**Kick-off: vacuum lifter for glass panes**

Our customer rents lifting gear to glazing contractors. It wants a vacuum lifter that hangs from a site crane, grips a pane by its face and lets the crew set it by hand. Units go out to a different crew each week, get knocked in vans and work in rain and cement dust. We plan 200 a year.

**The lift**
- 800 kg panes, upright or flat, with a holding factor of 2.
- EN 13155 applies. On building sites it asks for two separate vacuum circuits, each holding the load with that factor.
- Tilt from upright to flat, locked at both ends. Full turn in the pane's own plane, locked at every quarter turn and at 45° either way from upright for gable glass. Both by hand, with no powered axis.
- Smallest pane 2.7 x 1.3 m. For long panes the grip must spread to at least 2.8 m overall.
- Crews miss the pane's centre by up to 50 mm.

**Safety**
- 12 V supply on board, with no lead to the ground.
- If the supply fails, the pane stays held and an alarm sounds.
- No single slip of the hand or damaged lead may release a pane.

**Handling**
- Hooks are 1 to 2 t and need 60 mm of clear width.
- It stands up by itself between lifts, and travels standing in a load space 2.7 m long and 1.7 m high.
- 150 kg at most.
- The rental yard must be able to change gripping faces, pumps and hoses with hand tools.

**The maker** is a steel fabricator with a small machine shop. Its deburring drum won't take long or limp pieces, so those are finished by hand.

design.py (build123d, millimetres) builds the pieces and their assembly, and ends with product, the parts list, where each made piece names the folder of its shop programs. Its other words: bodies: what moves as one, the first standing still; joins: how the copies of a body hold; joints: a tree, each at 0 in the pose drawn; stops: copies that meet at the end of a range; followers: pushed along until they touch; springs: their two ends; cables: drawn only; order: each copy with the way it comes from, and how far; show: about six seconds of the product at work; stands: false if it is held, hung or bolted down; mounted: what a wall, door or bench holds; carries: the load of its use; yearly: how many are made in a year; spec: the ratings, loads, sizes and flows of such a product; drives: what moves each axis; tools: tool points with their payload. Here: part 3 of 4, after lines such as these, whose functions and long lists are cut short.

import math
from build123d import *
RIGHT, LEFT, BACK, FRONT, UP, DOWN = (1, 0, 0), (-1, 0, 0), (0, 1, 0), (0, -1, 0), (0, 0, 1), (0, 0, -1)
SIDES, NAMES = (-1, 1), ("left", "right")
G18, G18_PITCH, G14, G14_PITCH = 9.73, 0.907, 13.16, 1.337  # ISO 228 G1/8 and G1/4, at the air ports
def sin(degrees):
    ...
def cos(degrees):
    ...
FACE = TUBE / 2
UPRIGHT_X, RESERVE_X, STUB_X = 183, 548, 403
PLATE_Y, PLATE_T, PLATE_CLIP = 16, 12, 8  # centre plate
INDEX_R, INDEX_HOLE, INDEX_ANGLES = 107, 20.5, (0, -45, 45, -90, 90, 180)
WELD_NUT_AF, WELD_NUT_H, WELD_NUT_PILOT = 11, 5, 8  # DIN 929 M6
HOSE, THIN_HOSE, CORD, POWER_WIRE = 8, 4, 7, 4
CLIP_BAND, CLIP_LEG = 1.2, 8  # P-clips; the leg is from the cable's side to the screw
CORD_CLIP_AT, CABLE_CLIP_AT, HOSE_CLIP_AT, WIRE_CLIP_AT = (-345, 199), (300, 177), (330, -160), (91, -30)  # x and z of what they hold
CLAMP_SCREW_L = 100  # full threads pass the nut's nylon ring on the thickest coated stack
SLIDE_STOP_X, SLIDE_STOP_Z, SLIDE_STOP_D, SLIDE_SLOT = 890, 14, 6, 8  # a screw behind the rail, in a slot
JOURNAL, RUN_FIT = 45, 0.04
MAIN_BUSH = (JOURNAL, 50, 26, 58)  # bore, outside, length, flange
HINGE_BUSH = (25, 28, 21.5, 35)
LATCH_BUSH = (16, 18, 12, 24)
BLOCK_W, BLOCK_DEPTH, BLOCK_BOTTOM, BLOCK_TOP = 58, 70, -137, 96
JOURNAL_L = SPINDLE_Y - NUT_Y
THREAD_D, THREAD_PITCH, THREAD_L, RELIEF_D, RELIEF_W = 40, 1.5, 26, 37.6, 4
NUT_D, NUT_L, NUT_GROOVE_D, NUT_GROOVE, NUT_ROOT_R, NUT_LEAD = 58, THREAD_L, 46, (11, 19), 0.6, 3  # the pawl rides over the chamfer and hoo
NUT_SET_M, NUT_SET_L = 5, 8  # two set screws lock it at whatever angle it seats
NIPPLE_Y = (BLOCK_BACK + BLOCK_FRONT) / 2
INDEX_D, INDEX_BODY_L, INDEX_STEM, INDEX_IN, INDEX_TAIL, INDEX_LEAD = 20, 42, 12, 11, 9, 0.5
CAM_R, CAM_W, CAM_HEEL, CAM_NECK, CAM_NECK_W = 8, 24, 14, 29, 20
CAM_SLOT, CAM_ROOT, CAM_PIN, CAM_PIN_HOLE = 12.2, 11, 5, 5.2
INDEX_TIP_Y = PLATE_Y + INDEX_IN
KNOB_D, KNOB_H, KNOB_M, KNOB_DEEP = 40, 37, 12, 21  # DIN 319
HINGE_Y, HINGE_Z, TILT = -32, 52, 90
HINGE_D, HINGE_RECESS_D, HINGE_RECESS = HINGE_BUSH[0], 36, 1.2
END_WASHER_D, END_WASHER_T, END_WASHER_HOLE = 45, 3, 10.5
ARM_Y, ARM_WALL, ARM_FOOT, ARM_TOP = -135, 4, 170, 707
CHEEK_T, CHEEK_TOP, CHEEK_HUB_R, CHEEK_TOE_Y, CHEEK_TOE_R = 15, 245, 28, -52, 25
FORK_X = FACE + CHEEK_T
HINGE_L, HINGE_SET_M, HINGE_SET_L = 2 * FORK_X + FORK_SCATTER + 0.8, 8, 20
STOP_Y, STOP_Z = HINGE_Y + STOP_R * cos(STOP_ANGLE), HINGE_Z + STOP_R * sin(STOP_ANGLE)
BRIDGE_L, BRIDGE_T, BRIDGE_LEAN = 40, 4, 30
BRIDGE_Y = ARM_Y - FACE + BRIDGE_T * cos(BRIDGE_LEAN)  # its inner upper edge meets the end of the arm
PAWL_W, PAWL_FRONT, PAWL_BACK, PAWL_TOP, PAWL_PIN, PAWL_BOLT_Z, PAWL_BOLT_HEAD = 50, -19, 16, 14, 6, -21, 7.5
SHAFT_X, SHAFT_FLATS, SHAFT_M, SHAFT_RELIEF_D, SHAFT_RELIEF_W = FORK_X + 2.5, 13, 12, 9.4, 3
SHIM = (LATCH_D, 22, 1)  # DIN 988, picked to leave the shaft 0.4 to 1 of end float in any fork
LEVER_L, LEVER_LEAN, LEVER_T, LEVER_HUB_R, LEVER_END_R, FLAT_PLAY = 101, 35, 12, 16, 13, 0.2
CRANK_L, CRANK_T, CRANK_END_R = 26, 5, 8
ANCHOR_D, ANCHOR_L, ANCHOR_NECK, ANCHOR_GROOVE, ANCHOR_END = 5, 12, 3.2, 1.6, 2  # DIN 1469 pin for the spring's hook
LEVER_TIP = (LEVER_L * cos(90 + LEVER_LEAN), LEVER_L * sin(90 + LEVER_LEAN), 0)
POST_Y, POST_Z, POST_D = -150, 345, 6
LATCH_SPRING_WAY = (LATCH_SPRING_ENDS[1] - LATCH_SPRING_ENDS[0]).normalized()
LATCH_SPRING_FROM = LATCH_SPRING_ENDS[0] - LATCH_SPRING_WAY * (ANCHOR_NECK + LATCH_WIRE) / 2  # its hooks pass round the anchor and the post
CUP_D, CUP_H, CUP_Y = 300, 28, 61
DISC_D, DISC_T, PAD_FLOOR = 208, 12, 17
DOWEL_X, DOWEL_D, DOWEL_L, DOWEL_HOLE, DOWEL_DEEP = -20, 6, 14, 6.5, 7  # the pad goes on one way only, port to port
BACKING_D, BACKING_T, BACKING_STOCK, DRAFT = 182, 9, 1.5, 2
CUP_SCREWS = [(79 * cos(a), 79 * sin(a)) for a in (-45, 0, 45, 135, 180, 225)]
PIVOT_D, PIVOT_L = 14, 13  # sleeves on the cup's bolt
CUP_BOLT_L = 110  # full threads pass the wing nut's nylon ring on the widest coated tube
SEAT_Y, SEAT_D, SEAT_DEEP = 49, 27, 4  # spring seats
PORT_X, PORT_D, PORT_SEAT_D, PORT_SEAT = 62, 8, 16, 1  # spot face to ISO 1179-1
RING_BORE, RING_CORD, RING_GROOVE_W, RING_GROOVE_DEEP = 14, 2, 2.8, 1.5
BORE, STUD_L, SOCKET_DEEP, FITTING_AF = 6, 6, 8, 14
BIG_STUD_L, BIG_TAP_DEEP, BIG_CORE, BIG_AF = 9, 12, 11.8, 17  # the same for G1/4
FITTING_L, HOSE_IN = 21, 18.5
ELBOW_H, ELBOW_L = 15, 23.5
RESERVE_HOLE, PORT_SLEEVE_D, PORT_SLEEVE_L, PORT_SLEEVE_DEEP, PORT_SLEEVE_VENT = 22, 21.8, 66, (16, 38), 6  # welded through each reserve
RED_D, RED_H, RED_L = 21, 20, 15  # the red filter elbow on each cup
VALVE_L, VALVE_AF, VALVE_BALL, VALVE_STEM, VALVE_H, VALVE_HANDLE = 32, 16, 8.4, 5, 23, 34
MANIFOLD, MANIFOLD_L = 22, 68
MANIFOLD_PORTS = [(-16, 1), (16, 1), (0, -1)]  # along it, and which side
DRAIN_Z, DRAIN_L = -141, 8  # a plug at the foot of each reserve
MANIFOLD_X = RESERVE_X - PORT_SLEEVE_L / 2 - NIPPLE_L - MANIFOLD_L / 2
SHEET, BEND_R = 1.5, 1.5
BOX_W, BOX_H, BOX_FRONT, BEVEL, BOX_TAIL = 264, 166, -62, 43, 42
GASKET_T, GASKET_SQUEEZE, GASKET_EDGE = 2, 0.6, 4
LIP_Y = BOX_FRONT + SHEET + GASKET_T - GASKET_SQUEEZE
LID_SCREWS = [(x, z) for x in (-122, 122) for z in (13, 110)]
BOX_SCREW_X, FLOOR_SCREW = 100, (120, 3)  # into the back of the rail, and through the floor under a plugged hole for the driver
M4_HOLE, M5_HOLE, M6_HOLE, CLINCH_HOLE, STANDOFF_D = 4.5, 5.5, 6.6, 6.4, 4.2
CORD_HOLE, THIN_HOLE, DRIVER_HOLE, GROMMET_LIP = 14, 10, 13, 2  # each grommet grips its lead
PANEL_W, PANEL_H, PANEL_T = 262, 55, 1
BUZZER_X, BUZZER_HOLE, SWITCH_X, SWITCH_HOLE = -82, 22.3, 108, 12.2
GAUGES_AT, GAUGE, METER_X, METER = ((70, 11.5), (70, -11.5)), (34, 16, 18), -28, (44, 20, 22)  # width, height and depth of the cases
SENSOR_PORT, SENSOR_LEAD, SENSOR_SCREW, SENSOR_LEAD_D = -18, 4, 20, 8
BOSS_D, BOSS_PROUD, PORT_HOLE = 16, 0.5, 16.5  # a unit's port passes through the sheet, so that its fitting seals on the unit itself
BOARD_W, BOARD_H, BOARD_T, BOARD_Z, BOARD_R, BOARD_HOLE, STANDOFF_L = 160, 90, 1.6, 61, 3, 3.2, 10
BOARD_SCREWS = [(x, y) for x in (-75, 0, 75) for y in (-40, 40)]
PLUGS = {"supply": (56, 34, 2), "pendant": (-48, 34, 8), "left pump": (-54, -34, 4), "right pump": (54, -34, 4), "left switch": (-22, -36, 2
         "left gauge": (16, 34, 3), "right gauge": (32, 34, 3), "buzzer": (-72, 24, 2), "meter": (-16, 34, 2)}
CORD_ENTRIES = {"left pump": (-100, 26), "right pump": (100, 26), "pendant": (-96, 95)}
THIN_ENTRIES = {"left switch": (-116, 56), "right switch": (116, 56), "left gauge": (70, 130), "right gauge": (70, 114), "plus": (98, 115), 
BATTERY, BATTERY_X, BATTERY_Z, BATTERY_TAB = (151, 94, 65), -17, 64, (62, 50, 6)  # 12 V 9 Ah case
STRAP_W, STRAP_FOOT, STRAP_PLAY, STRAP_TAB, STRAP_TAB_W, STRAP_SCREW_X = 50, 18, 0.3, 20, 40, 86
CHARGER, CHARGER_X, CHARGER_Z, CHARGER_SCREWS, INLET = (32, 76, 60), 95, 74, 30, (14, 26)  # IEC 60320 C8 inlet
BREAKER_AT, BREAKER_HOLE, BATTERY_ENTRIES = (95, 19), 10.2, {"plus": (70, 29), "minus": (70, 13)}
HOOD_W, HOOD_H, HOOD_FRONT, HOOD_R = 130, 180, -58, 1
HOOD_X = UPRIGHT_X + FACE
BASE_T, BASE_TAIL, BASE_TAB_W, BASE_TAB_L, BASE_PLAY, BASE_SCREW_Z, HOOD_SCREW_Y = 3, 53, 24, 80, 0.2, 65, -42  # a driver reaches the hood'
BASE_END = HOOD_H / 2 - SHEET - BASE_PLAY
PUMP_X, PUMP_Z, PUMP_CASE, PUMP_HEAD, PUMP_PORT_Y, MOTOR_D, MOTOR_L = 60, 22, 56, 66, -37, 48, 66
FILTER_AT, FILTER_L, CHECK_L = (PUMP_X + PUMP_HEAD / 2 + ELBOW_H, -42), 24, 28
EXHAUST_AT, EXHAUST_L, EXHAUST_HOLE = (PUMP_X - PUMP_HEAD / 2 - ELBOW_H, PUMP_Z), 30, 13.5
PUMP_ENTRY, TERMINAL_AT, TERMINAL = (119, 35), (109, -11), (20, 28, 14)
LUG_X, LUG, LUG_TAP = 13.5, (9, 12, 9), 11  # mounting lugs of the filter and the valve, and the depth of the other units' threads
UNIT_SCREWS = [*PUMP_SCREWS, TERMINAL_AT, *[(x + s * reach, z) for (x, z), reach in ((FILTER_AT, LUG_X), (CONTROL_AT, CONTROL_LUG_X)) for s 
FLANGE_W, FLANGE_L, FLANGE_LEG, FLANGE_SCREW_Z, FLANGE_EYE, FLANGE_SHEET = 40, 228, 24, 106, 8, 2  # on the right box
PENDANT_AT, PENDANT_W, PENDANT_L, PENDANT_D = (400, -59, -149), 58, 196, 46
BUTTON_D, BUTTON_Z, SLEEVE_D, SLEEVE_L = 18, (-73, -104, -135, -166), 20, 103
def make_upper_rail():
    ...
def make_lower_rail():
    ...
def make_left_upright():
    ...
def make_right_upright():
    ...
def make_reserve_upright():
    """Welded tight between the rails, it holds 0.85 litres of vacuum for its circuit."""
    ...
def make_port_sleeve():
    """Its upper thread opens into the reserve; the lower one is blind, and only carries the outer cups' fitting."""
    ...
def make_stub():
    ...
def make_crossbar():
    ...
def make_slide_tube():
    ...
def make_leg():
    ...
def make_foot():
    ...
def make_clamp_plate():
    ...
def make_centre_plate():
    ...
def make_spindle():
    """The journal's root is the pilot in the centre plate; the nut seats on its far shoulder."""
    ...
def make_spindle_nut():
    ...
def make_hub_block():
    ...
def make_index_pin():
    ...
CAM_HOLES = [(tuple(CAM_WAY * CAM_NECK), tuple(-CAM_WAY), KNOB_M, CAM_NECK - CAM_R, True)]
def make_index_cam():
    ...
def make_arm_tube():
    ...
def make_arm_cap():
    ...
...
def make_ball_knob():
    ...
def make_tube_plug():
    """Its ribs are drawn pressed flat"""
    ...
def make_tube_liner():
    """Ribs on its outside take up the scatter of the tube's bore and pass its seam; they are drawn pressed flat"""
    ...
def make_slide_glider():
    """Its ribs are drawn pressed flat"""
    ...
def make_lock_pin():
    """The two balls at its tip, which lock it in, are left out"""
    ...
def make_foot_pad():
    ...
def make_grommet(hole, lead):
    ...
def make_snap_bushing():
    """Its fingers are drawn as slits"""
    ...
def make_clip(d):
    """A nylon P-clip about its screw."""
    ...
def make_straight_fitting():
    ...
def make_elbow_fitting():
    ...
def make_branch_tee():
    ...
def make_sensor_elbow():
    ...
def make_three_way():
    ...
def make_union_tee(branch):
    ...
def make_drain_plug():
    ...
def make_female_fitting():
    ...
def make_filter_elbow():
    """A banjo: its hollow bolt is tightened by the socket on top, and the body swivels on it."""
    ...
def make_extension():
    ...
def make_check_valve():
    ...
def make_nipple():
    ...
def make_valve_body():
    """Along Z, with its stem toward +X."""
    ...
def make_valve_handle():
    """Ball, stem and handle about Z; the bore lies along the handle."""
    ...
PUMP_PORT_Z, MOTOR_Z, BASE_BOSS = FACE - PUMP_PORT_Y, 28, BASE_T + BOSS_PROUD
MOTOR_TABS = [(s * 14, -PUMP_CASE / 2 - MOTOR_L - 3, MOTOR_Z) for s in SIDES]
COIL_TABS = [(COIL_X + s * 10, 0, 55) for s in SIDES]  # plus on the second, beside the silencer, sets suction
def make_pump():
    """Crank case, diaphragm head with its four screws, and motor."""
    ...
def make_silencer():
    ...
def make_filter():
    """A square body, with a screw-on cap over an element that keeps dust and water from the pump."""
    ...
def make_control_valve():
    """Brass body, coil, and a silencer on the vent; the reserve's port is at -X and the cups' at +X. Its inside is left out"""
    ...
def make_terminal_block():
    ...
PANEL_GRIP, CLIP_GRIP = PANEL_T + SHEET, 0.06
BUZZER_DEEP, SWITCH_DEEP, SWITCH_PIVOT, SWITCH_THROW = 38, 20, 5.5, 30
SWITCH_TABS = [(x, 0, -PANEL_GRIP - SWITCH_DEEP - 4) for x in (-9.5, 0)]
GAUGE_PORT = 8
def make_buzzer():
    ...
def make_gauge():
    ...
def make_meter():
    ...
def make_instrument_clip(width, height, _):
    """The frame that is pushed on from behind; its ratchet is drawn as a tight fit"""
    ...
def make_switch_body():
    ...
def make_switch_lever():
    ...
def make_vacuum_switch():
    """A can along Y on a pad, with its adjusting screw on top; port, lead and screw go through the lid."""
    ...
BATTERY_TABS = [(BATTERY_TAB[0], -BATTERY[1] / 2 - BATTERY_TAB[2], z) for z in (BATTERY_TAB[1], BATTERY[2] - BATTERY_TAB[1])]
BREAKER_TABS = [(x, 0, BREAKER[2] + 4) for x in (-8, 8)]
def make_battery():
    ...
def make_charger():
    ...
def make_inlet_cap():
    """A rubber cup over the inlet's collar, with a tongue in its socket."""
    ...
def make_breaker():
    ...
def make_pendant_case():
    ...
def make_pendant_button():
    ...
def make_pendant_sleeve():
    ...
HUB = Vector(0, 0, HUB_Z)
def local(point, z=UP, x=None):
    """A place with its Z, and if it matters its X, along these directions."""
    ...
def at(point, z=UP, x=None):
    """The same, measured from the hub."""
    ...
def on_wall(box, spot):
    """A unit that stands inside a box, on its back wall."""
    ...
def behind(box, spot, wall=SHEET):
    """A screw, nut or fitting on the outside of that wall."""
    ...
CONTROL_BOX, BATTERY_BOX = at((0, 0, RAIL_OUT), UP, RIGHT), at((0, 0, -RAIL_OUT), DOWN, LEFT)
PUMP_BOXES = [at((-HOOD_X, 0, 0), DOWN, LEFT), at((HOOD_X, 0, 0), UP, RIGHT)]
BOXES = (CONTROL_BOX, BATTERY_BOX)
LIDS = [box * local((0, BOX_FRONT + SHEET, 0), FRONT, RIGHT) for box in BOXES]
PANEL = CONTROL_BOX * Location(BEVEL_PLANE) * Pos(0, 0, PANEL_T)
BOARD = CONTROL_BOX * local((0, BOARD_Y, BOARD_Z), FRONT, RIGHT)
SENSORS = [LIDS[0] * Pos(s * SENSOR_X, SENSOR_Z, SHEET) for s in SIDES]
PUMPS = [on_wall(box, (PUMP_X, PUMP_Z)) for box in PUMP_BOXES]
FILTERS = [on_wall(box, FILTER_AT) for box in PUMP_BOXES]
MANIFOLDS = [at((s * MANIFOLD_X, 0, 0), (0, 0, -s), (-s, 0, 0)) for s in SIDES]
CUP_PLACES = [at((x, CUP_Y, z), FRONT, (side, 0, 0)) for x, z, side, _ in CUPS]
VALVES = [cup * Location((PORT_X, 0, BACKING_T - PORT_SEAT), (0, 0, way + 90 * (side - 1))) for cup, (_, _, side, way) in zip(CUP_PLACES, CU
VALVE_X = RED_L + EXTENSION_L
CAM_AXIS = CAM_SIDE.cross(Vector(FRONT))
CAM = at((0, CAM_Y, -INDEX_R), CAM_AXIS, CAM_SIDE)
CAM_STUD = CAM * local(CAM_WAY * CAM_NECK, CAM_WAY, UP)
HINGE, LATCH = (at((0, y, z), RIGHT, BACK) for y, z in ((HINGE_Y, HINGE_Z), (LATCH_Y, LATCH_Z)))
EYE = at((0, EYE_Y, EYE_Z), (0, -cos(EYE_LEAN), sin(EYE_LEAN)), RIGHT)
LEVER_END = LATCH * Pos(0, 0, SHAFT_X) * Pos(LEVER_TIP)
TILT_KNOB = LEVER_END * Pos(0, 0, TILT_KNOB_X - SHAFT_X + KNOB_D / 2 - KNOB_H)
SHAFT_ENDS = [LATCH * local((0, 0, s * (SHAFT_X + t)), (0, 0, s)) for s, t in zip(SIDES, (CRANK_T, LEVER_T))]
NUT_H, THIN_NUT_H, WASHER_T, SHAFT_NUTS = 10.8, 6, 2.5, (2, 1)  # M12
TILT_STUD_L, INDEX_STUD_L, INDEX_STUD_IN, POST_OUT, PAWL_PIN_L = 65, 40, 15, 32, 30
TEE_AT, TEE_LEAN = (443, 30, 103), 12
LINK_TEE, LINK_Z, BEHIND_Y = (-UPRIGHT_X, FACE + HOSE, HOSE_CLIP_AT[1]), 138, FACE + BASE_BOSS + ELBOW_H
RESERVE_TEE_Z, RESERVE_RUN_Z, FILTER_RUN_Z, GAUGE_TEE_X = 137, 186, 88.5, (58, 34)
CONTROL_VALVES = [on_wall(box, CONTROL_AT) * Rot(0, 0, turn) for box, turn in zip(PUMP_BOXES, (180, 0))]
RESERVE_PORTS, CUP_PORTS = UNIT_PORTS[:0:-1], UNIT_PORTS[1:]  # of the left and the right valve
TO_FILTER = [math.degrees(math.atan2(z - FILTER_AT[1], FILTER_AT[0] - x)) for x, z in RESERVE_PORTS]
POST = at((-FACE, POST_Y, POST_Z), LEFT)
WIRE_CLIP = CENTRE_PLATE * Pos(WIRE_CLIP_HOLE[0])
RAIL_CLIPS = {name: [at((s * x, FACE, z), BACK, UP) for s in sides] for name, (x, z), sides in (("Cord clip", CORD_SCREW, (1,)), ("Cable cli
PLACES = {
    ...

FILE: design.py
    "Grease nipple": [at((s * BLOCK_W / 2, NIPPLE_Y, 0), (s, 0, 0)) for s in SIDES],
    "Index pin": [at((0, INDEX_TIP_Y, -INDEX_R), FRONT, CAM_AXIS)],
    "Index spring": [at((0, INDEX_TIP_Y - INDEX_BODY_L, -INDEX_R), FRONT)],
    "Index cam": [CAM],
    "Cam pin": [CAM * Pos(0, 0, CAM_W / 2)],
    "Index stud": [CAM_STUD * Pos(0, 0, INDEX_STUD_L - INDEX_STUD_IN)],
    "Stud nut": [CAM_STUD, LEVER_END * Pos(0, 0, LEVER_T), TILT_KNOB * Pos(0, 0, -THIN_NUT_H)],
    "Ball knob": [CAM_STUD * Pos(0, 0, THIN_NUT_H), TILT_KNOB],
    # tilt
    "Arm tube": [at((0, ARM_Y, ARM_FOOT), BACK, UP)],

    "Arm cap": [at((0, ARM_Y, ARM_TOP), UP, RIGHT)],
    "Lifting eye": [EYE],
    "Fork cheek": [at((x, 0, 0), RIGHT, BACK) for x in (-FORK_X, FACE)],
    "Fork bridge": [at((0, BRIDGE_Y, ARM_FOOT), (0, -cos(BRIDGE_LEAN), -sin(BRIDGE_LEAN)), RIGHT)],
    "Hinge bush": [HINGE * local((0, 0, s * (BLOCK_W / 2 - HINGE_RECESS)), (0, 0, s)) for s in SIDES],
    "Hinge pin": [HINGE],
    "End washer": [HINGE * local((0, 0, s * HINGE_L / 2), (0, 0, s)) for s in SIDES],
    "Hinge screw": [HINGE * local((0, 0, s * (HINGE_L / 2 + END_WASHER_T)), (0, 0, s)) for s in SIDES],
    "Hinge set screw": [at((s * (FACE + CHEEK_T / 2), HINGE_Y, HINGE_Z - (HINGE_D - RUN_FIT) / 2 - HINGE_SET_L), DOWN) for s in SIDES],
    "Stop screw": [at((s * BLOCK_W / 2, STOP_Y, STOP_Z), (s, 0, 0)) for s in SIDES],
    "Latch bush": [LATCH * local((0, 0, s * FORK_X), (0, 0, s)) for s in SIDES],
    "Latch shim": [LATCH * local((0, 0, s * (SHAFT_X - SHIM[2])), (0, 0, s)) for s in SIDES],
    "Latch shaft": [LATCH],
    "Pawl": [LATCH],
    "Pawl pin": [LATCH * local((PAWL_PIN_L / 2, 0, 0), RIGHT)],
    "Pawl bolt": [LATCH * local((PAWL_FRONT, PAWL_BOLT_Z, 0), LEFT, UP)],
    "Latch lever": [LATCH * Pos(0, 0, SHAFT_X)],
    "Spring crank": [LATCH * Pos(0, 0, -SHAFT_X - CRANK_T)],
    "Spring anchor": [LATCH * local((CRANK_L, 0, -SHAFT_X - ANCHOR_L), DOWN)],
    "Shaft washer": SHAFT_ENDS,
    "Shaft nut": [end * Pos(0, 0, WASHER_T + n * NUT_H) for end, nuts in zip(SHAFT_ENDS, SHAFT_NUTS) for n in range(nuts)],
    "Lock nut": [end * Pos(0, 0, WASHER_T + nuts * NUT_H) for end, nuts in zip(SHAFT_ENDS, SHAFT_NUTS)],
    "Latch stud": [LEVER_END * Pos(0, 0, TILT_STUD_L + 1)],
    "Spring post": [POST * Pos(0, 0, POST_OUT)],
    "Post nut": [POST * Pos(0, 0, WELD_NUT_H)],
    "Latch spring": [at(LATCH_SPRING_FROM, LATCH_SPRING_WAY, LATCH_SPRING_WAY.cross(Vector(RIGHT)))],
    # cups
    "Cup disc": [cup * Pos(0, 0, -DISC_T) for cup in CUP_PLACES],
    "Cup pad": [cup * Pos(0, 0, -DISC_T) for cup in CUP_PLACES],
    "Backing plate": CUP_PLACES,
    "Port ring": [cup * Pos(PORT_X, 0, RING_GROOVE_DEEP / 2) for cup in CUP_PLACES],
    "Pad dowel": [cup * local((DOWEL_X, 0, BACKING_T - DOWEL_L), DOWN) for cup in CUP_PLACES],
    "Cup screw": [cup * Pos(*screw, BACKING_T) for cup in CUP_PLACES for screw in CUP_SCREWS],
    "Cup spring": [cup * Pos(0, s * SEAT_Y, BACKING_T - SEAT_DEEP) for cup in CUP_PLACES for s in SIDES],
    "Pivot sleeve": [cup * local((s * FACE, 0, CUP_Y), (s, 0, 0)) for cup in CUP_PLACES for s in SIDES],
    "Cup bolt": [cup * local((FACE + PIVOT_L, 0, CUP_Y), RIGHT, BACK) for cup in CUP_PLACES],
    "Wing nut": [cup * local((-FACE - PIVOT_L, 0, CUP_Y), LEFT, BACK) for cup in CUP_PLACES],
    "Filter elbow": VALVES,
    "Extension": [valve * local((RED_L, 0, RED_H), RIGHT, UP) for valve in VALVES],
    "Valve body": [valve * local((VALVE_X, 0, RED_H), RIGHT, UP) for valve in VALVES],
    "Valve handle": [valve * Location((VALVE_X + VALVE_L / 2 - 2, 0, RED_H), (0, 0, 90)) for valve in VALVES],
    "Cup fitting": [valve * local((VALVE_X + VALVE_L, 0, RED_H), RIGHT, UP) for valve in VALVES],
    # the two air circuits
    "Manifold": MANIFOLDS,
    "Nipple": [at((s * (RESERVE_X - PORT_SLEEVE_L / 2), 0, 0), (-s, 0, 0), UP) for s in SIDES],
    "Manifold fitting": [block * local((x, 0, side * MANIFOLD / 2), (0, 0, side), RIGHT) for block in MANIFOLDS for x, side in MANIFOLD_PORTS],
    "Manifold elbow": [at((s * (MANIFOLD_X - MANIFOLD_L / 2), 0, 0), (-s, 0, 0), UP) for s in SIDES],
    "Three-way": [at((s * (RESERVE_X + PORT_SLEEVE_L / 2), 0, 0), (s, 0, 0), (0, 0, -s)) for s in SIDES],
    "Drain plug": [at((s * RESERVE_X, FACE + DRAIN_L / 2, DRAIN_Z), BACK) for s in SIDES],
    "Union tee": [at(TEE_AT, LEFT, UP) * Rot(0, -TEE_LEAN, 0), at(LINK_TEE, UP, RIGHT)],
    "Sensing tee": [*[at((x, FACE + HOSE, z), UP, RIGHT) for x, z in zip(GAUGE_TEE_X, (HOSE_CLIP_AT[1], LINK_Z))], *[at((s * UPRIGHT_X, BEHIND_Y, -s * RESERVE_TEE_Z), (-s, 0, 0), (0, 0, s)) for s in SIDES]],
    # pump boxes
    "Pump base": PUMP_BOXES,
    "Pump hood": PUMP_BOXES,
    "Hood flange": [at((HOOD_X, -FACE, 0), UP, RIGHT)],
    "Flange screw": [at((UPRIGHT_X, -FACE - FLANGE_SHEET, s * FLANGE_SCREW_Z), FRONT) for s in SIDES],
    "Base screw": [behind(box, (-FACE, s * BASE_SCREW_Z), BASE_T) for box in PUMP_BOXES for s in SIDES],
    "Hood nut": [box * local((HOOD_W / 2, HOOD_SCREW_Y, s * (BASE_END - BASE_T)), (0, 0, -s)) for box in PUMP_BOXES for s in SIDES],
    "Hood screw": [box * local((HOOD_W / 2, HOOD_SCREW_Y, s * HOOD_H / 2), (0, 0, s)) for box in PUMP_BOXES for s in SIDES],
    "Vacuum pump": PUMPS,
    "Pump screw": [behind(box, spot, BASE_T) for box in PUMP_BOXES for spot in UNIT_SCREWS],
    "Pump elbow": [pump * local((PUMP_HEAD / 2, 0, PUMP_PORT_Z), RIGHT, FRONT) for pump in PUMPS],
    "Exhaust elbow": [pump * local((-PUMP_HEAD / 2, 0, PUMP_PORT_Z), LEFT, DOWN) for pump in PUMPS],
    "Exhaust fitting": [on_wall(box, EXHAUST_AT) * Rot(0, 0, 90) for box in PUMP_BOXES],
    "Silencer": [behind(box, EXHAUST_AT, BASE_T) for box in PUMP_BOXES],
    "Air filter": FILTERS,
    "Check valve": [body * Pos(0, 0, FILTER_L) for body in FILTERS],
    "Check elbow": [body * local((0, 0, FILTER_L + CHECK_L), UP, BACK) for body in FILTERS],
    "Filter tee": [behind(box, FILTER_AT, BASE_BOSS) * Rot(0, 0, turn) for box, turn in zip(PUMP_BOXES, TO_FILTER)],
    "Control valve": CONTROL_VALVES,
    "Reserve elbow": [behind(box, spot, BASE_BOSS) * Rot(0, 0, turn) for box, spot, turn in zip(PUMP_BOXES, RESERVE_PORTS, TO_FILTER)],
    "Cups elbow": [behind(box, spot, BASE_BOSS) * Rot(0, 0, turn) for box, spot, turn in zip(PUMP_BOXES, CUP_PORTS, (180, -40))],
    "Terminal block": [on_wall(box, TERMINAL_AT) for box in PUMP_BOXES],
    "Snap bushing": [behind(box, PUMP_ENTRY, BASE_T) for box in PUMP_BOXES],
    "Grommet": [behind(CONTROL_BOX, spot) for spot in CORD_ENTRIES.values()],
    "Small grommet": [behind(box, spot) for box, entries in zip(BOXES, (THIN_ENTRIES, BATTERY_ENTRIES)) for spot in entries.values()],
    # control and battery boxes
    "Control back": [CONTROL_BOX],
    "Battery back": [BATTERY_BOX],
    "Box sides": list(BOXES),
    "Control lid": LIDS[:1],
    "Battery lid": LIDS[1:],
    "Lid gasket": [plate * Pos(0, 0, -GASKET_T) for plate in LIDS],
    "Lid nut": [box * local((x, LIP_Y + SHEET, z), BACK) for box in BOXES for x, z in LID_SCREWS],
    "Lid screw": [plate * Pos(*spot, SHEET) for plate in LIDS for spot in LID_SCREWS],
    "Box screw": [behind(box, (s * BOX_SCREW_X, -FACE)) for box in BOXES for s in SIDES],
    "Floor screw": [box * Pos(s * FLOOR_SCREW[0], FLOOR_SCREW[1], SHEET) for box in BOXES for s in SIDES],
    "Breather plug": [box * Pos(s * FLOOR_SCREW[0], FLOOR_SCREW[1], BOX_H) for box in BOXES for s in SIDES],
    "Panel": [PANEL * Pos(0, 0, -PANEL_T)],
    "Buzzer": [PANEL * Pos(BUZZER_X, 0)],
    "Buzzer nut": [PANEL * local((BUZZER_X, 0, -PANEL_GRIP), DOWN)],
    "Vacuum gauge": [PANEL * Pos(*spot) for spot in GAUGES_AT],
    "Gauge clip": [PANEL * Pos(*spot) for spot in GAUGES_AT],
    "Battery meter": [PANEL * Pos(METER_X, 0)],
    "Meter clip": [PANEL * Pos(METER_X, 0)],
    "Main switch": [PANEL * Pos(SWITCH_X, 0)],
    "Switch lever": [PANEL * Location((SWITCH_X, 0, SWITCH_PIVOT), (0, SWITCH_THROW / 2, 0))],
    "Switch nut": [PANEL * Pos(SWITCH_X, 0)],
    "Vacuum switch": SENSORS,
    "Sensor elbow": [sensor * local((0, SENSOR_PORT, -SHEET - BOSS_PROUD), DOWN, (-s, 0, 0)) for sensor, s in zip(SENSORS, SIDES)],
    "Sensor screw": [sensor * local((0, SENSOR_SCREW, -SHEET), DOWN) for sensor in SENSORS],
    "Standoff": [BOARD * Pos(*spot, -STANDOFF_L) for spot in BOARD_SCREWS],
    "Relay board": [BOARD],
    "Board screw": [BOARD * Pos(*spot, BOARD_T) for spot in BOARD_SCREWS],
    "Battery": [on_wall(BATTERY_BOX, (BATTERY_X, BATTERY_Z))],
    "Battery strap": [on_wall(BATTERY_BOX, (BATTERY_X, BATTERY_Z))],
    "Strap nut": [behind(BATTERY_BOX, (BATTERY_X + s * STRAP_SCREW_X, BATTERY_Z)) for s in SIDES],
    "Strap screw": [on_wall(BATTERY_BOX, (BATTERY_X + s * STRAP_SCREW_X, BATTERY_Z)) * Pos(0, 0, SHEET) for s in SIDES],
    "Charger": [on_wall(BATTERY_BOX, (CHARGER_X, CHARGER_Z))],
    "Charger screw": [behind(BATTERY_BOX, (CHARGER_X, CHARGER_Z + s * CHARGER_SCREWS)) for s in SIDES],
    "Inlet cap": [behind(BATTERY_BOX, (CHARGER_X, CHARGER_Z))],
    "Breaker": [on_wall(BATTERY_BOX, BREAKER_AT)],
    "Breaker nut": [behind(BATTERY_BOX, BREAKER_AT)],
    **RAIL_CLIPS,
    "Clip screw": [clip * Pos(0, 0, 2 * CLIP_BAND) for clips in RAIL_CLIPS.values() for clip in clips],
    "Wire clip": [WIRE_CLIP],
    "Wire clip screw": [WIRE_CLIP * Pos(0, 0, 2 * CLIP_BAND)],
    # pendant
    "Pendant case": [at(PENDANT_AT, UP, RIGHT)],
    "Pendant sleeve": [at(PENDANT_AT, UP, RIGHT)],
    "Suction button": [at(Vector(PENDANT_AT) + (0, 6 - PENDANT_D / 2, BUTTON_Z[0]), FRONT)],
    "Stop button": [at(Vector(PENDANT_AT) + (0, 6 - PENDANT_D / 2, BUTTON_Z[1]), FRONT)],
    "Release button": [at(Vector(PENDANT_AT) + (0, 6 - PENDANT_D / 2, z), FRONT) for z in BUTTON_Z[2:]],
}


def copies(name, piece):
    return [place * piece for place in PLACES[name]]


if __name__ == "__main__":
    assembly = Compound(children=[
        *copies("Upper rail", make_upper_rail()),  # Upper rail
        *copies("Lower rail", make_lower_rail()),  # Lower rail
        *copies("Left upright", make_left_upright()),  # Left upright
        *copies("Right upright", make_right_upright()),  # Right upright
        *copies("Reserve upright", make_reserve_upright()),  # Reserve upright
        *copies("Rivet nut M4", make_rivet_nut(4)),  # Rivet nut M4
        *copies("Rivet nut M5", make_rivet_nut(5)),  # Rivet nut M5
        *copies("Rivet nut M6", make_rivet_nut(6)),  # Rivet nut M6
        *copies("Weld nut", make_weld_nut()),  # Weld nut
        *copies("Port sleeve", make_port_sleeve()),  # Port sleeve
        *copies("Stub", make_stub()),  # Stub
        *copies("Centre plate", make_centre_plate()),  # Centre plate
        *copies("Tube plug", make_tube_plug()),  # Tube plug
        *copies("Tray", make_tray()),  # Tray
        *copies("Tray screw", make_pan_screw(5, 12)),  # Tray screw
        *copies("Crossbar", make_crossbar()),  # Crossbar
        *copies("Slide tube", make_slide_tube()),  # Slide tube
        *copies("Slide glider", make_slide_glider()),  # Slide glider
        *copies("Tube liner", make_tube_liner()),  # Tube liner
        *copies("End plate", make_clamp_plate()),  # End plate
        *copies("Clamp plate", make_clamp_plate()),  # Clamp plate
        *copies("Clamp screw", make_cap_screw(8, CLAMP_SCREW_L)),  # Clamp screw
        *copies("Clamp nut", make_nut(8, 6.8, 2.4)),  # Clamp nut
        *copies("Slide stop", make_cap_screw(SLIDE_STOP_D, 16)),  # Slide stop
        *copies("Lock pin", make_lock_pin()),  # Lock pin
        *copies("Leg", make_leg()),  # Leg
        *copies("Foot", make_foot()),  # Foot
        *copies("Foot pad", make_foot_pad()),  # Foot pad
        *copies("Foot nut", make_nut(8, 6.8)),  # Foot nut
        *copies("Spindle", make_spindle()),  # Spindle
        *copies("Spindle screw", make_cap_screw(10, 20)),  # Spindle screw
        *copies("Spindle nut", make_spindle_nut()),  # Spindle nut
        *copies("Nut set screw", make_set_screw(NUT_SET_M, NUT_SET_L)),  # Nut set screw
        *copies("Hub block", make_hub_block()),  # Hub block
        *copies("Main bush", make_bush(*MAIN_BUSH)),  # Main bush
        *copies("Grease nipple", make_grease_nipple()),  # Grease nipple
        *copies("Index pin", make_index_pin()),  # Index pin
        *copies("Index spring", make_index_spring()),  # Index spring
        *copies("Index cam", make_index_cam()),  # Index cam
        *copies("Cam pin", make_spring_pin(CAM_PIN, CAM_W, 1)),  # Cam pin
        *copies("Index stud", make_rod(KNOB_M, INDEX_STUD_L)),  # Index stud
        *copies("Stud nut", make_nut(KNOB_M, THIN_NUT_H)),  # Stud nut
        *copies("Ball knob", make_ball_knob()),  # Ball knob
        *copies("Arm tube", make_arm_tube()),  # Arm tube
        *copies("Arm cap", make_arm_cap()),  # Arm cap
        *copies("Lifting eye", make_lifting_eye()),  # Lifting eye
        *copies("Fork cheek", make_fork_cheek()),  # Fork cheek
        *copies("Fork bridge", make_fork_bridge()),  # Fork bridge
        *copies("Hinge bush", make_bush(*HINGE_BUSH)),  # Hinge bush
        *copies("Hinge pin", make_hinge_pin()),  # Hinge pin
        *copies("End washer", make_end_washer()),  # End washer
        *copies("Hinge screw", make_cap_screw(10, 25)),  # Hinge screw
        *copies("Hinge set screw", make_set_screw(HINGE_SET_M, HINGE_SET_L)),  # Hinge set screw
        *copies("Stop screw", make_cap_screw(10, 16)),  # Stop screw
        *copies("Latch bush", make_bush(*LATCH_BUSH)),  # Latch bush
        *copies("Latch shim", make_ring(*SHIM)),  # Latch shim
        *copies("Latch shaft", make_latch_shaft()),  # Latch shaft
        *copies("Pawl", make_pawl()),  # Pawl
        *copies("Pawl pin", make_spring_pin(PAWL_PIN, PAWL_PIN_L, 1.3)),  # Pawl pin
        *copies("Pawl bolt", make_hex_bolt(12, 12, PAWL_BOLT_HEAD)),  # Pawl bolt
        *copies("Latch lever", make_latch_lever()),  # Latch lever
        *copies("Spring crank", make_spring_crank()),  # Spring crank
        *copies("Spring anchor", make_spring_anchor()),  # Spring anchor
        *copies("Shaft washer", make_ring(13, 24, WASHER_T)),  # Shaft washer
        *copies("Shaft nut", make_nut(SHAFT_M, NUT_H)),  # Shaft nut
        *copies("Lock nut", make_nut(SHAFT_M, THIN_NUT_H)),  # Lock nut
        *copies("Latch stud", make_rod(KNOB_M, TILT_STUD_L)),  # Latch stud
        *copies("Spring post", make_cap_screw(POST_D, 40)),  # Spring post
        *copies("Post nut", make_nut(POST_D, 5.2)),  # Post nut
        *copies("Latch spring", make_latch_spring()),  # Latch spring
        *copies("Cup disc", make_cup_disc()),  # Cup disc
        *copies("Cup pad", make_cup_pad()),  # Cup pad
        *copies("Backing plate", make_backing_plate()),  # Backing plate
        *copies("Port ring", make_o_ring()),  # Port ring
        *copies("Pad dowel", make_spring_pin(DOWEL_D, DOWEL_L, 1.3)),  # Pad dowel
        *copies("Cup screw", make_cap_screw(8, 20)),  # Cup screw
        *copies("Cup spring", make_cup_spring()),  # Cup spring
        *copies("Pivot sleeve", make_pivot_sleeve()),  # Pivot sleeve
        *copies("Cup bolt", make_hex_bolt(10, CUP_BOLT_L, 6.4)),  # Cup bolt
        *copies("Wing nut", make_wing_nut()),  # Wing nut
        *copies("Filter elbow", make_filter_elbow()),  # Filter elbow
        *copies("Extension", make_extension()),  # Extension
        *copies("Valve body", make_valve_body()),  # Valve body
        *copies("Valve handle", make_valve_handle()),  # Valve handle
        *copies("Cup fitting", make_straight_fitting()),  # Cup fitting
        *copies("Manifold", make_manifold()),  # Manifold
        *copies("Nipple", make_nipple()),  # Nipple
        *copies("Manifold fitting", make_straight_fitting()),  # Manifold fitting
        *copies("Manifold elbow", make_elbow_fitting()),  # Manifold elbow
        *copies("Three-way", make_three_way()),  # Three-way
        *copies("Drain plug", make_drain_plug()),  # Drain plug
        *copies("Union tee", make_union_tee(HOSE)),  # Union tee
        *copies("Sensing tee", make_union_tee(THIN_HOSE)),  # Sensing tee
        *copies("Pump base", make_pump_base()),  # Pump base
        *copies("Pump hood", make_pump_hood()),  # Pump hood
        *copies("Hood flange", make_hood_flange()),  # Hood flange
        *copies("Flange screw", make_pan_screw(5, 12)),  # Flange screw
        *copies("Base screw", make_cap_screw(6, 16)),  # Base screw
        *copies("Hood nut", make_clinch_nut()),  # Hood nut
        *copies("Hood screw", make_pan_screw(5, 8)),  # Hood screw
        *copies("Vacuum pump", make_pump()),  # Vacuum pump
        *copies("Pump screw", make_pan_screw(4, 12)),  # Pump screw
        *copies("Pump elbow", make_elbow_fitting()),  # Pump elbow
        *copies("Exhaust elbow", make_elbow_fitting()),  # Exhaust elbow
        *copies("Exhaust fitting", make_female_fitting()),  # Exhaust fitting
        *copies("Silencer", make_silencer()),  # Silencer
        *copies("Air filter", make_filter()),  # Air filter
        *copies("Check valve", make_check_valve()),  # Check valve
        *copies("Check elbow", make_elbow_fitting()),  # Check elbow
        *copies("Filter tee", make_branch_tee()),  # Filter tee
        *copies("Control valve", make_control_valve()),  # Control valve
        *copies("Reserve elbow", make_elbow_fitting()),  # Reserve elbow
        *copies("Cups elbow", make_elbow_fitting()),  # Cups elbow
        *copies("Terminal block", make_terminal_block()),  # Terminal block
        *copies("Snap bushing", make_snap_bushing()),  # Snap bushing
        *copies("Grommet", make_grommet(CORD_HOLE, CORD)),  # Grommet
        *copies("Small grommet", make_grommet(THIN_HOLE, THIN_HOSE)),  # Small grommet
        *copies("Control back", make_control_back()),  # Control back
        *copies("Battery back", make_battery_back()),  # Battery back
        *copies("Box sides", make_box_sides()),  # Box sides
        *copies("Control lid", make_control_lid()),  # Control lid
        *copies("Battery lid", make_battery_lid()),  # Battery lid
        *copies("Lid gasket", make_lid_gasket()),  # Lid gasket
        *copies("Lid nut", make_clinch_nut()),  # Lid nut
        *copies("Lid screw", make_pan_screw(5, 8)),  # Lid screw
        *copies("Box screw", make_cap_screw(6, 12)),  # Box screw
        *copies("Floor screw", make_cap_screw(6, 12)),  # Floor screw
        *copies("Breather plug", make_grommet(DRIVER_HOLE, 0)),  # Breather plug
        *copies("Panel", make_panel()),  # Panel
        *copies("Buzzer", make_buzzer()),  # Buzzer
        *copies("Buzzer nut", make_ring(22, 28, 5)),  # Buzzer nut
        *copies("Vacuum gauge", make_gauge()),  # Vacuum gauge
        *copies("Gauge clip", make_instrument_clip(*GAUGE)),  # Gauge clip
        *copies("Battery meter", make_meter()),  # Battery meter
        *copies("Meter clip", make_instrument_clip(*METER)),  # Meter clip
        *copies("Main switch", make_switch_body()),  # Main switch
        *copies("Switch lever", make_switch_lever()),  # Switch lever
        *copies("Switch nut", make_nut(12, THIN_NUT_H)),  # Switch nut
        *copies("Vacuum switch", make_vacuum_switch()),  # Vacuum switch
        *copies("Sensor elbow", make_sensor_elbow()),  # Sensor elbow
        *copies("Sensor screw", make_pan_screw(4, 8)),  # Sensor screw
        *copies("Standoff", make_ring(3, STANDOFF_D, STANDOFF_L)),  # Standoff
        *copies("Relay board", make_relay_board()),  # Relay board
        *copies("Board screw", make_pan_screw(3, 8)),  # Board screw
        *copies("Battery", make_battery()),  # Battery
        *copies("Battery strap", make_battery_strap()),  # Battery strap
        *copies("Strap nut", make_clinch_nut()),  # Strap nut
        *copies("Strap screw", make_pan_screw(5, 6)),  # Strap screw
        *copies("Charger", make_charger()),  # Charger
        *copies("Charger screw", make_pan_screw(4, 8)),  # Charger screw
        *copies("Inlet cap", make_inlet_cap()),  # Inlet cap
        *copies("Breaker", make_breaker()),  # Breaker
        *copies("Breaker nut", make_nut(10, 5)),  # Breaker nut
        *copies("Cord clip", make_clip(CORD)),  # Cord clip
        *copies("Cable clip", make_clip(CORD)),  # Cable clip
        *copies("Hose clip", make_clip(HOSE)),  # Hose clip
        *copies("Clip screw", make_pan_screw(4, 12)),  # Clip screw
        *copies("Wire clip", make_clip(2 * POWER_WIRE)),  # Wire clip
        *copies("Wire clip screw", make_pan_screw(4, 8)),  # Wire clip screw
        *copies("Pendant case", make_pendant_case()),  # Pendant case
        *copies("Pendant sleeve", make_pendant_sleeve()),  # Pendant sleeve
        *copies("Suction button", make_pendant_button()),  # Suction button
        *copies("Stop button", make_pendant_button()),  # Stop button
        *copies("Release button", make_pendant_button()),  # Release button
    ])

# ================================================================ Hoses and cables

COIL_R, WIRE, LEAD, PLUG_H, POLE = 25.5, 2, 3, 8, 5.08
CLEAR, RED_WIRE, BLACK_WIRE = "#b9cfe4 plastic", "red plastic", "black rubber"


def end(place, point, way, straight):
    """The end of a hose or lead at this point of a unit, and its first corner; both from the hub."""
    return [(place * Pos(Vector(point) + Vector(way).normalized() * along)).position - HUB for along in (0, straight)]


def leg(name, n, way=RIGHT, straight=26, height=ELBOW_H):
    """A hose in one leg of an elbow or tee."""
    return end(PLACES[name][n], Vector(0, 0, height) + Vector(way) * (ELBOW_L - 1), way, straight + 1)


def stem(name, n, straight=26):
    """A hose in a straight fitting."""
    return end(PLACES[name][n], (0, 0, FITTING_L - 1), UP, straight + 1)

def plug(name, straight, pole=0):
    """A lead in one of the board's plugs. The supply's plus is pole -1 and its minus pole 1."""
    x, y, _ = PLUGS[name]
    return end(BOARD, (x + pole * POLE / 2, y, BOARD_T), UP, straight + PLUG_H)


def within(box, *points):
    return [(box * Pos(point)).position - HUB for point in points]


def entry(box, place, outside, inside, shift=0):
    """Through a grommet, from this depth behind the wall to this depth before it."""
    return within(box, (place[0] + shift, FACE + outside, place[1]), (place[0] + shift, FACE - inside, place[1]))


def coil(spine, quarters, phase):
    """The corners of so many quarter turns round a spine."""
    line, corners = Edge.make_spline([Vector(point) for point in spine]), []
    for n in range(quarters + 1):
        across = (line % (n / quarters)).cross(Vector(BACK)).normalized()
        deep = (line % (n / quarters)).cross(across)
        corners.append(line @ (n / quarters) + (across * cos(phase + 90 * n) + deep * sin(phase + 90 * n)) * COIL_R * math.sqrt(2))
    return corners


def last_turn(s):
    """The corners of the turn that an upper hose makes, face on, beside its three-way."""
    return [(s * x, y, z) for x, y, z in ((657, -36, 44), (603, -28, 44), (603, -20, -10), (657, -10, -10), (657, 0, 52))]


def cable(d, finish, corners, bend=60, start="frame", stop="frame"):
    """Straight runs between the corners, each rounded as widely as its neighbours allow, up to this radius."""
    points = [Vector(corner) + HUB for corner in corners]
    runs = [b - a for a, b in zip(points, points[1:])]
    ways = [run.normalized() for run in runs]
    halves = [0, *[math.radians(a.get_angle(b)) / 2 for a, b in zip(ways, ways[1:])], 0]
    rooms = [run.length / max(math.tan(a) + math.tan(b), 1e-6) for run, a, b in zip(runs, halves, halves[1:])]
    course = [(points[0], ways[0])]
    for point, before, after, half, *room in zip(points[1:], ways, ways[1:], halves[1:], rooms, rooms[1:]):
        radius = min(bend, *room)
        reach = radius * math.tan(half)
        crown = point + (after - before).normalized() * radius * (1 / math.cos(half) - 1) if half > 0.01 else point
        course += [(point - before * reach, before), (crown, (before + after).normalized()), (point + after * reach, after)]
    kept = [course[0]]
    for point, way in course[1:]:
        if min((point - kept[-1][0]).length, (point - points[-1]).length) > d / 2:
            kept.append((point, way))
    through = [["frame", [round(v, 2) for v in point], [round(v, 3) for v in way]] for point, way in [*kept, (points[-1], ways[-1])]]
    through[0][0], through[-1][0] = start, stop
    return {"d": d, "finish": finish, "through": through}


def cup_hose(k, straight, *corners):
    return cable(HOSE, CLEAR, [*stem("Cup fitting", k, straight), *corners], start=f"cup {k + 1}")


def clipped(x, z, d):
    """A point on the axis of a clip behind a rail."""
    return (x, FACE + CLIP_BAND + d / 2, z)


def tee(name, n, way, straight=20):
    """A hose in one leg of a tee that hangs in its hoses."""
    return leg(name, n, way, straight, 0)


def link(s, last):
    """From a three-way, down behind its reserve and along the lower rail to the nearer tee."""
    clip_x, z = HOSE_CLIP_AT
    return cable(HOSE, CLEAR, [*leg("Three-way", SIDES.index(s), BACK, 27), (s * (RESERVE_X - 4), 50.5, 0), clipped(s * (RESERVE_X - 14), z, HOSE),
                               *[clipped(s * (clip_x + n * 30), z, HOSE) for n in (1, -1)], *last[::-1]], 30)


def reserve_hoses(k):
    """From the reserve, behind the rail and the upright, to the filter, and on to the control valve."""
    s, run = SIDES[k], RESERVE_RUN_Z - RESERVE_TEE_Z - ELBOW_L
    return [cable(HOSE, CLEAR, [*stem("Manifold fitting", 3 * k, 16), *[(s * 486, 54, -s * z) for z in (125, RESERVE_RUN_Z)], *tee("Sensing tee", k + 2, LEFT, run)[::-1]], 35),
            cable(HOSE, CLEAR, [*tee("Sensing tee", k + 2, RIGHT, RESERVE_TEE_Z - FILTER_RUN_Z - ELBOW_L), *leg("Filter tee", k, RIGHT, 25)[::-1]]),
            cable(HOSE, CLEAR, [leg("Filter tee", k, LEFT)[0], leg("Reserve elbow", k)[0]])]


def switch_hose(k):
    """It ends in a loop, long enough for the lid to be laid aside."""
    s, place = SIDES[k], THIN_ENTRIES[f"{NAMES[k]} switch"]
    rise = ([], [(135, 52, 150)])[k]
    return cable(THIN_HOSE, CLEAR, [*tee("Sensing tee", k + 2, UP, (42, 24)[k]), *rise, *entry(CONTROL_BOX, place, 22, 72), *within(CONTROL_BOX, (s * 112, -46, 104), (s * 6, -46, 100)),
                                    *leg("Sensor elbow", k, RIGHT, 14)[::-1]], 16)


def gauge_hose(k):
    rise = ([(GAUGE_TEE_X[0], 46, 100), (GAUGE_TEE_X[0], 46, 300)], [(GAUGE_TEE_X[1], 54, 230), (70, 54, 290)])[k]
    return cable(THIN_HOSE, CLEAR, [*tee("Sensing tee", k, UP), *rise, *entry(CONTROL_BOX, THIN_ENTRIES[f"{NAMES[k]} gauge"], 17, 5),
                                    *end(PLACES["Vacuum gauge"][k], (0, 0, 1 - GAUGE[2] - GAUGE_PORT), DOWN, 8)[::-1]], 16)


# Two air circuits, each: pump, check valve, filter, reserve with its vacuum switch, 3/2 control valve, and four cups with their gauge. The valve joins the cups to the
# reserve or vents them alone, and stays as it was last set. Outer cups: left pump, reserve and switch, upper gauge. Inner cups: the right ones, lower gauge.
HOSES = [
    cup_hose(0, 40, *coil([(-922, 0, 288), (-879, -62, 225), (-850, -66, 166), (-807, -55, 97), (-747, -42, 39), (-690, -36, 8)], 46, 150), *last_turn(-1), *leg("Three-way", 0, RIGHT, 28.5)[::-1]),
    cup_hose(1, 34, *coil([(-845, -12, -420), (-806, -20, -378), (-750, -40, -306), (-691, -66, -235), (-654, -66, -158), (-630, -48, -85)], 47, 300), *leg("Three-way", 0, LEFT, 36.5)[::-1]),
    cup_hose(2, 34, *coil([(903, -12, 305), (869, -62, 249), (823, -66, 186), (755, -58, 123), (690, -40, 68)], 40, 90), *last_turn(1), *leg("Three-way", 1, LEFT, 28.5)[::-1]),
    cup_hose(3, 34, *coil([(840, -12, -413), (793, -25, -355), (729, -55, -269), (688, -66, -185), (654, -62, -109), (638, -48, -80)], 44, 300), *leg("Three-way", 1, RIGHT, 36.5)[::-1]),
    cup_hose(4, 30, *coil([(-487, 10, 302), (-485, 10, 250)], 7, 330), (-506, 44, 222), (-482, 44, 125), *stem("Manifold fitting", 1, 25)[::-1]),
    cup_hose(5, 30, *coil([(505, 10, 308), (505, 10, 252)], 7, 0), (500, 44, 225), (485, 44, 165), *tee("Union tee", 0, RIGHT, 22)[::-1]),
    cup_hose(6, 30, *coil([(-560, -8, -285), (-510, 0, -252)], 6, 0), (-492, 44, -228), (-488, 44, -135), (-466, 20, -85), *stem("Manifold fitting", 2, 22)[::-1]),
    cup_hose(7, 34, *coil([(572, -8, -330), (525, 0, -262)], 6, 75), (500, 44, -228), (474, 44, -130), *stem("Manifold fitting", 4, 25)[::-1]),
    link(-1, tee("Union tee", 1, LEFT)), link(1, tee("Sensing tee", 0, RIGHT)),
    cable(HOSE, CLEAR, [tee("Union tee", 1, RIGHT)[0], tee("Sensing tee", 0, LEFT)[0]]),
    cable(HOSE, CLEAR, [*tee("Union tee", 1, UP, 10), *leg("Cups elbow", 0, RIGHT, 90)[::-1]], 26),
    *[cable(HOSE, CLEAR, [*leg("Manifold elbow", k, RIGHT, 52), (s * 345, 22, 130), (s * 250, FACE + HOSE, LINK_Z), tee("Sensing tee", 1, (s, 0, 0))[0]], 120) for k, s in enumerate(SIDES)],
    cable(HOSE, CLEAR, [*stem("Manifold fitting", 5, 11), *tee("Union tee", 0, LEFT, 11)[::-1]]),
    cable(HOSE, CLEAR, [*tee("Union tee", 0, UP, 16), *leg("Cups elbow", 1, RIGHT, 20)[::-1]]),
    *[hose for k in (0, 1) for hose in (*reserve_hoses(k), switch_hose(k), gauge_hose(k))],
    *[cable(HOSE, CLEAR, [*leg("Pump elbow", k, RIGHT, 4), leg("Check elbow", k)[0]]) for k in (0, 1)],
    *[cable(HOSE, CLEAR, [*leg("Exhaust elbow", k, RIGHT, 4), end(PLACES["Exhaust fitting"][k], (0, 0, EXHAUST_L - 1), UP, 0)[0]]) for k in (0, 1)],
]


def pump_cable(k):
    s, box, place = SIDES[k], PUMP_BOXES[k], CORD_ENTRIES[f"{NAMES[k]} pump"]
    clip = clipped(*CABLE_CLIP_AT, CORD)[1:]
    slant = ([(-420, clip[0], clip[1]), (-341, 55, 76), (-340, 55, 10)], [(448, clip[0], clip[1]), (385, 56, 104)])[k]
    return cable(CORD, BLACK_WIRE, [*plug(f"{NAMES[k]} pump", 24), *entry(CONTROL_BOX, place, 27, 42)[::-1], (place[0], 44, clip[1]), *[(s * x, *clip) for x in (200, 210, 335)],
                                    *slant, *entry(box, PUMP_ENTRY, 26, 40), *end(PLACES["Terminal block"][k], (6, 0, TERMINAL[2]), UP, 26)[::-1]], 22)


def terminal(k, pole):
    return end(PLACES["Terminal block"][k], (-6, 6.5 * (pole - 1.5), TERMINAL[2] - 2), UP, 12 + 3 * (pole % 2))


def pump_leads(k):
    box = PUMP_BOXES[k]
    return [*[cable(WIRE, colour, [*terminal(k, n), *within(box, (87 + 3 * n, 2 - 6 * n, -30), (87 + 3 * n, 2 - 6 * n, -84)), *end(PUMPS[k], MOTOR_TABS[1 - n], DOWN if n == 0 else UP, 0.1)[:1]], 8)
              for n, colour in enumerate((RED_WIRE, BLACK_WIRE))],
            *[cable(WIRE, colour, [*terminal(k, n + 2), *within(box, (98 + 7 * n, -14, 38), (99 + 7 * n, -42 + 4 * n, 50)), *end(CONTROL_VALVES[k], COIL_TABS[1 - n], UP, 17 - 4 * n)[::-1]], 8)
              for n, colour in enumerate((RED_WIRE, BLACK_WIRE))]]


def switch_lead(k):
    """Looped like the hose."""
    s = SIDES[k]
    return cable(THIN_HOSE, BLACK_WIRE, [*end(SENSORS[k], (0, SENSOR_LEAD, -6), DOWN, 22), *within(CONTROL_BOX, (s * 102, -32, 46), (s * 102, -32, 76), (s * 22, -22, 72)), *plug(f"{NAMES[k]} switch", 30)[::-1]], 14)


def tab(name, point, way, straight):
    return end(PLACES[name][0], point, way, straight)


def up_the_back(pole, s):
    """From the battery box, behind the centre plate, into the control box."""
    x, y = WIRE_CLIP_AT[0] + s * POWER_WIRE / 2, PLATE_Y + PLATE_T + CLIP_BAND + POWER_WIRE
    return [*entry(BATTERY_BOX, BATTERY_ENTRIES[pole], 17, 8)[::-1], (x, 47 - 4 * s, -200 - 4 * s), (x, 47, -140), *[(x, y, WIRE_CLIP_AT[1] + n * 20) for n in SIDES], (x, 47, 110), (x - 6, 47, 200), (x - 6, 47, 260),
            *entry(CONTROL_BOX, THIN_ENTRIES[pole], 17, 8)]


CORD_CLIP = clipped(*CORD_CLIP_AT, CORD)[1:]
# Supply: one 12 V rail from the 9 Ah battery, 8 A at most, through the self-resetting 15 A breaker and the main switch to the relay board; the charger feeds the battery through the breaker.
# On the board each pump (7.5 A), the pendant (2 A) and the rest (3 A) have a fuse of their own.
# Pumps: 3.5 A each, from a relay that their reserve's vacuum switch closes; two cores of that side's four-core cable, then the terminal block.
# Control valves: a 0.4 A pulse each, on the other two cores; one polarity sets suction, the other vents. A latching relay, on contacts of its own, follows them and so knows that glass is held.
# Pendant: five cores. Suction pulses the valves. Stop halts the pumps, but only while no glass is held. Each release button has a screened core and a relay of its own,
# one for the valves' plus and one for their minus: neither vents alone, and a crushed cord meets a screen and blows the pendant's fuse.
# Gauges: three cores each (plus, minus, alarm). While glass is held, the buzzer sounds if either gauge reads weaker than -70 kPa, and from the board's own 9 V cell
# if the rail fails or sinks under 10.8 V. The meter reads the rail.
CABLES = [
    *HOSES,
    cable(CORD, BLACK_WIRE, [*plug("pendant", 24), *entry(CONTROL_BOX, CORD_ENTRIES["pendant"], 26, 42)[::-1], (-129, 56, 285), (-129, 42, CORD_CLIP[1]), (-230, *CORD_CLIP), (-425, *CORD_CLIP), (-480, *CORD_CLIP),
                             (-484, 34, 240), (-488, -42, 236), (-486, -44, 165), (-350, -68, 10), (-235, -70, -108), (-140, -68, -116), (0, -63, -78), (150, -66, -68), (250, -66, -35), (335, -68, 85),
                             (375, -37, 150), (456, -37, 232), (452, -82, 236), (385, -82, 220), (300, -82, 150), (275, -82, 62), (345, -70, 8),
                             *tab("Pendant sleeve", (0, 0, SLEEVE_L - 1), UP, 28)[::-1]], 200, stop="pendant"),
    *[pump_cable(k) for k in (0, 1)], *[lead for k in (0, 1) for lead in pump_leads(k)],
    cable(POWER_WIRE, RED_WIRE, [*tab("Battery", Vector(BATTERY_TABS[0]) + (0, 2, 0), RIGHT, 42), *tab("Breaker", BREAKER_TABS[0], UP, 14)[:1]], 12),
    cable(POWER_WIRE, RED_WIRE, [*tab("Breaker", BREAKER_TABS[1], UP, 26), *within(BATTERY_BOX, (70, -32, 29)), *up_the_back("plus", -1), *tab("Main switch", SWITCH_TABS[0], DOWN, 16)[::-1]], 12),
    cable(POWER_WIRE, RED_WIRE, [*tab("Main switch", SWITCH_TABS[1], DOWN, 14), *within(CONTROL_BOX, (104, -20, 95)), *plug("supply", 32, -1)[::-1]], 12),
    cable(POWER_WIRE, BLACK_WIRE, [*tab("Battery", Vector(BATTERY_TABS[1]) + (0, 2, 0), RIGHT, 25), *up_the_back("minus", 1)[1:], *within(CONTROL_BOX, (98, -10, 80)), *plug("supply", 22, 1)[::-1]], 12),
    cable(WIRE, RED_WIRE, [*tab("Charger", (12, -CHARGER[1] / 2, 50), FRONT, 15), *tab("Breaker", BREAKER_TABS[1], UP, 0)[:1]], 8),
    cable(WIRE, BLACK_WIRE, [*tab("Charger", (-12, -CHARGER[1] / 2, 42), FRONT, 12), *within(BATTERY_BOX, (72, -6, 12)), *tab("Battery", BATTERY_TABS[1], (1, 0, 1), 14)[::-1]], 8),
    *[switch_lead(k) for k in (0, 1)],
    *[cable(LEAD, BLACK_WIRE, [*end(PLACES["Vacuum gauge"][k], (-11, 0, -GAUGE[2]), DOWN, 12), *plug(f"{side} gauge", 16 + 6 * k)[::-1]], 12) for k, side in enumerate(NAMES)],
    cable(LEAD, BLACK_WIRE, [*tab("Buzzer", (0, 0, -BUZZER_DEEP), DOWN, 6), *within(CONTROL_BOX, (-76, -22, 100)), *plug("buzzer", 32)[::-1]], 12),
    cable(LEAD, BLACK_WIRE, [*tab("Battery meter", (0, 0, -METER[2]), DOWN, 12), *plug("meter", 18)[::-1]], 12),
]

# ================================================================ The product

BLUE, ZINC, S235, S355, DC01, C45 = "#1a6fb5 paint", "zinc steel", "mild steel S235", "structural steel S355", "steel DC01", "steel C45"


def made(folder, material, finish, **more):
    return {"folder": folder, "material": material, "finish": finish, **more}


def unit(name, material, finish, grams, *threads, **more):
    return {"bought": name, "material": material, "finish": finish, "grams": grams, **({"threads": list(threads)} if threads else {}), **more}


def thread(male, d, pitch, start, way, length):
    return {"male": male, "d": d, "pitch": pitch, "from": list(start), "to": list(Vector(start) + Vector(way) * length)}


def socket(start, way):
    return thread(False, G18, G18_PITCH, start, way, SOCKET_DEEP)


def m4(x, y, deep=LUG_TAP):
    return thread(False, 4, 0.7, (x, y, 0), UP, deep)


def foot_threads(lug_x, ports):
    return [*[socket((x, 0, -BASE_BOSS), UP) for x in ports], *[m4(s * lug_x, 0, LUG[2]) for s in SIDES]]


STUD, BIG_STUD = thread(True, G18, G18_PITCH, (0, 0, 0), DOWN, STUD_L), thread(True, G14, G14_PITCH, (0, 0, 0), DOWN, BIG_STUD_L)
NICKEL, BLACK, LINED = "nickel", "black plastic", "mild steel strip with sintered bronze and PTFE lining"
STRAIGHT = unit("push-in fitting G1/8, 8 mm hose", "brass", NICKEL, 16, STUD)
ELBOW = unit("push-in swivel elbow G1/8, 8 mm hose", "brass", NICKEL, 24, STUD)
BALL_VALVE, PENDANT, TOGGLE = "mini ball valve G1/8, male to female, 15 bar", "pendant station, 3 push buttons and a latching stop, 12 V 5 A, IP65", "toggle switch, on-off, 12 V 20 A"
BUZZER, VACUUM_GAUGE, VOLTMETER = "flashing buzzer 22 mm IP65, 6 to 16 V 0.3 W", "digital vacuum gauge 0 to -100 kPa with alarm output, 12 V 0.5 W", "battery meter 12 V 0.1 W"

PIECES = {
    "Upper rail": made("upper_rail", S355, BLUE),
    "Lower rail": made("lower_rail", S355, BLUE),
    "Left upright": made("left_upright", S355, BLUE),
    "Right upright": made("right_upright", S355, BLUE),
    "Reserve upright": made("reserve_upright", S355, BLUE),
    "Port sleeve": made("port_sleeve", S235, BLUE),
    "Stub": made("stub", S355, BLUE),
    "Centre plate": made("centre_plate", S355, BLUE),
    "Crossbar": made("crossbar", S355, BLUE),
    "Slide tube": made("slide_tube", S355, BLUE),
    "End plate": made("clamp_plate", S355, BLUE),
    "Clamp plate": made("clamp_plate", S355, BLUE),
    "Leg": made("leg", S355, BLUE),
    "Foot": made("foot", S235, BLUE),
    "Spindle": made("spindle", "alloy steel 42CrMo4", "brass", threads=[thread(True, THREAD_D, THREAD_PITCH, (0, 0, JOURNAL_L + RELIEF_W), UP, THREAD_L - RELIEF_W)]),
    "Spindle nut": made("spindle_nut", C45, "blackened steel", threads=[thread(False, THREAD_D, THREAD_PITCH, (0, 0, 0), UP, NUT_L)]),
    "Hub block": made("hub_block", C45, ZINC),
    "Index pin": made("index_pin", "alloy steel 42CrMo4", "blackened steel"),
    "Index cam": made("index_cam", C45, ZINC, threads=[thread(False, KNOB_M, 1.75, *CAM_HOLES[0][:2], CAM_NECK - CAM_ROOT)]),
    "Index spring": made("index_spring", "spring steel", "steel"),
    "Arm tube": made("arm_tube", S355, BLUE),
    "Arm cap": made("arm_cap", S235, BLUE),
    "Lifting eye": made("lifting_eye", S355, BLUE),
    "Fork cheek": made("fork_cheek", S355, BLUE),
    "Fork bridge": made("fork_bridge", S355, BLUE),
    "Hinge pin": made("hinge_pin", "alloy steel 42CrMo4", ZINC),
    "End washer": made("end_washer", S235, ZINC),
    "Latch shaft": made("latch_shaft", "alloy steel 42CrMo4", ZINC),
    "Pawl": made("pawl", C45, ZINC),
    "Latch lever": made("latch_lever", S235, ZINC, threads=[thread(False, KNOB_M, 1.75, LEVER_TIP, UP, LEVER_T)]),
    "Spring crank": made("spring_crank", S235, ZINC),
    "Latch spring": made("latch_spring", "spring steel", "blackened steel"),
    "Cup disc": made("cup_disc", "aluminium 6061-T6", "aluminium"),
    "Cup pad": made("cup_pad", "silicone", "#cfd0d4 plastic"),
    "Backing plate": made("backing_plate", "aluminium A356", "#8d8b88 paint"),
    "Cup spring": made("cup_spring", "stainless steel 304", "stainless steel"),
    "Pivot sleeve": made("pivot_sleeve", "free-cutting steel 11SMnPb30", ZINC),
    "Manifold": made("manifold", "aluminium 6061-T6", BLUE),
    "Pump base": made("pump_base", S235, BLUE),
    "Pump hood": made("pump_hood", DC01, BLUE),
    "Hood flange": made("hood_flange", DC01, BLUE),
    "Control back": made("control_back", DC01, BLUE),
    "Battery back": made("battery_back", DC01, BLUE),
    "Box sides": made("box_sides", DC01, BLUE),
    "Control lid": made("control_lid", DC01, BLUE),
    "Battery lid": made("battery_lid", DC01, BLUE),
    "Lid gasket": made("lid_gasket", "foam", "black rubber"),
    "Panel": made("panel", "stainless steel 304", "stainless steel"),
    "Battery strap": made("battery_strap", "galvanised steel DX51D", ZINC),
    "Tray": made("tray", "galvanised steel DX51D", ZINC),
    "Relay board": made("relay_board", "FR4", "green plastic"),
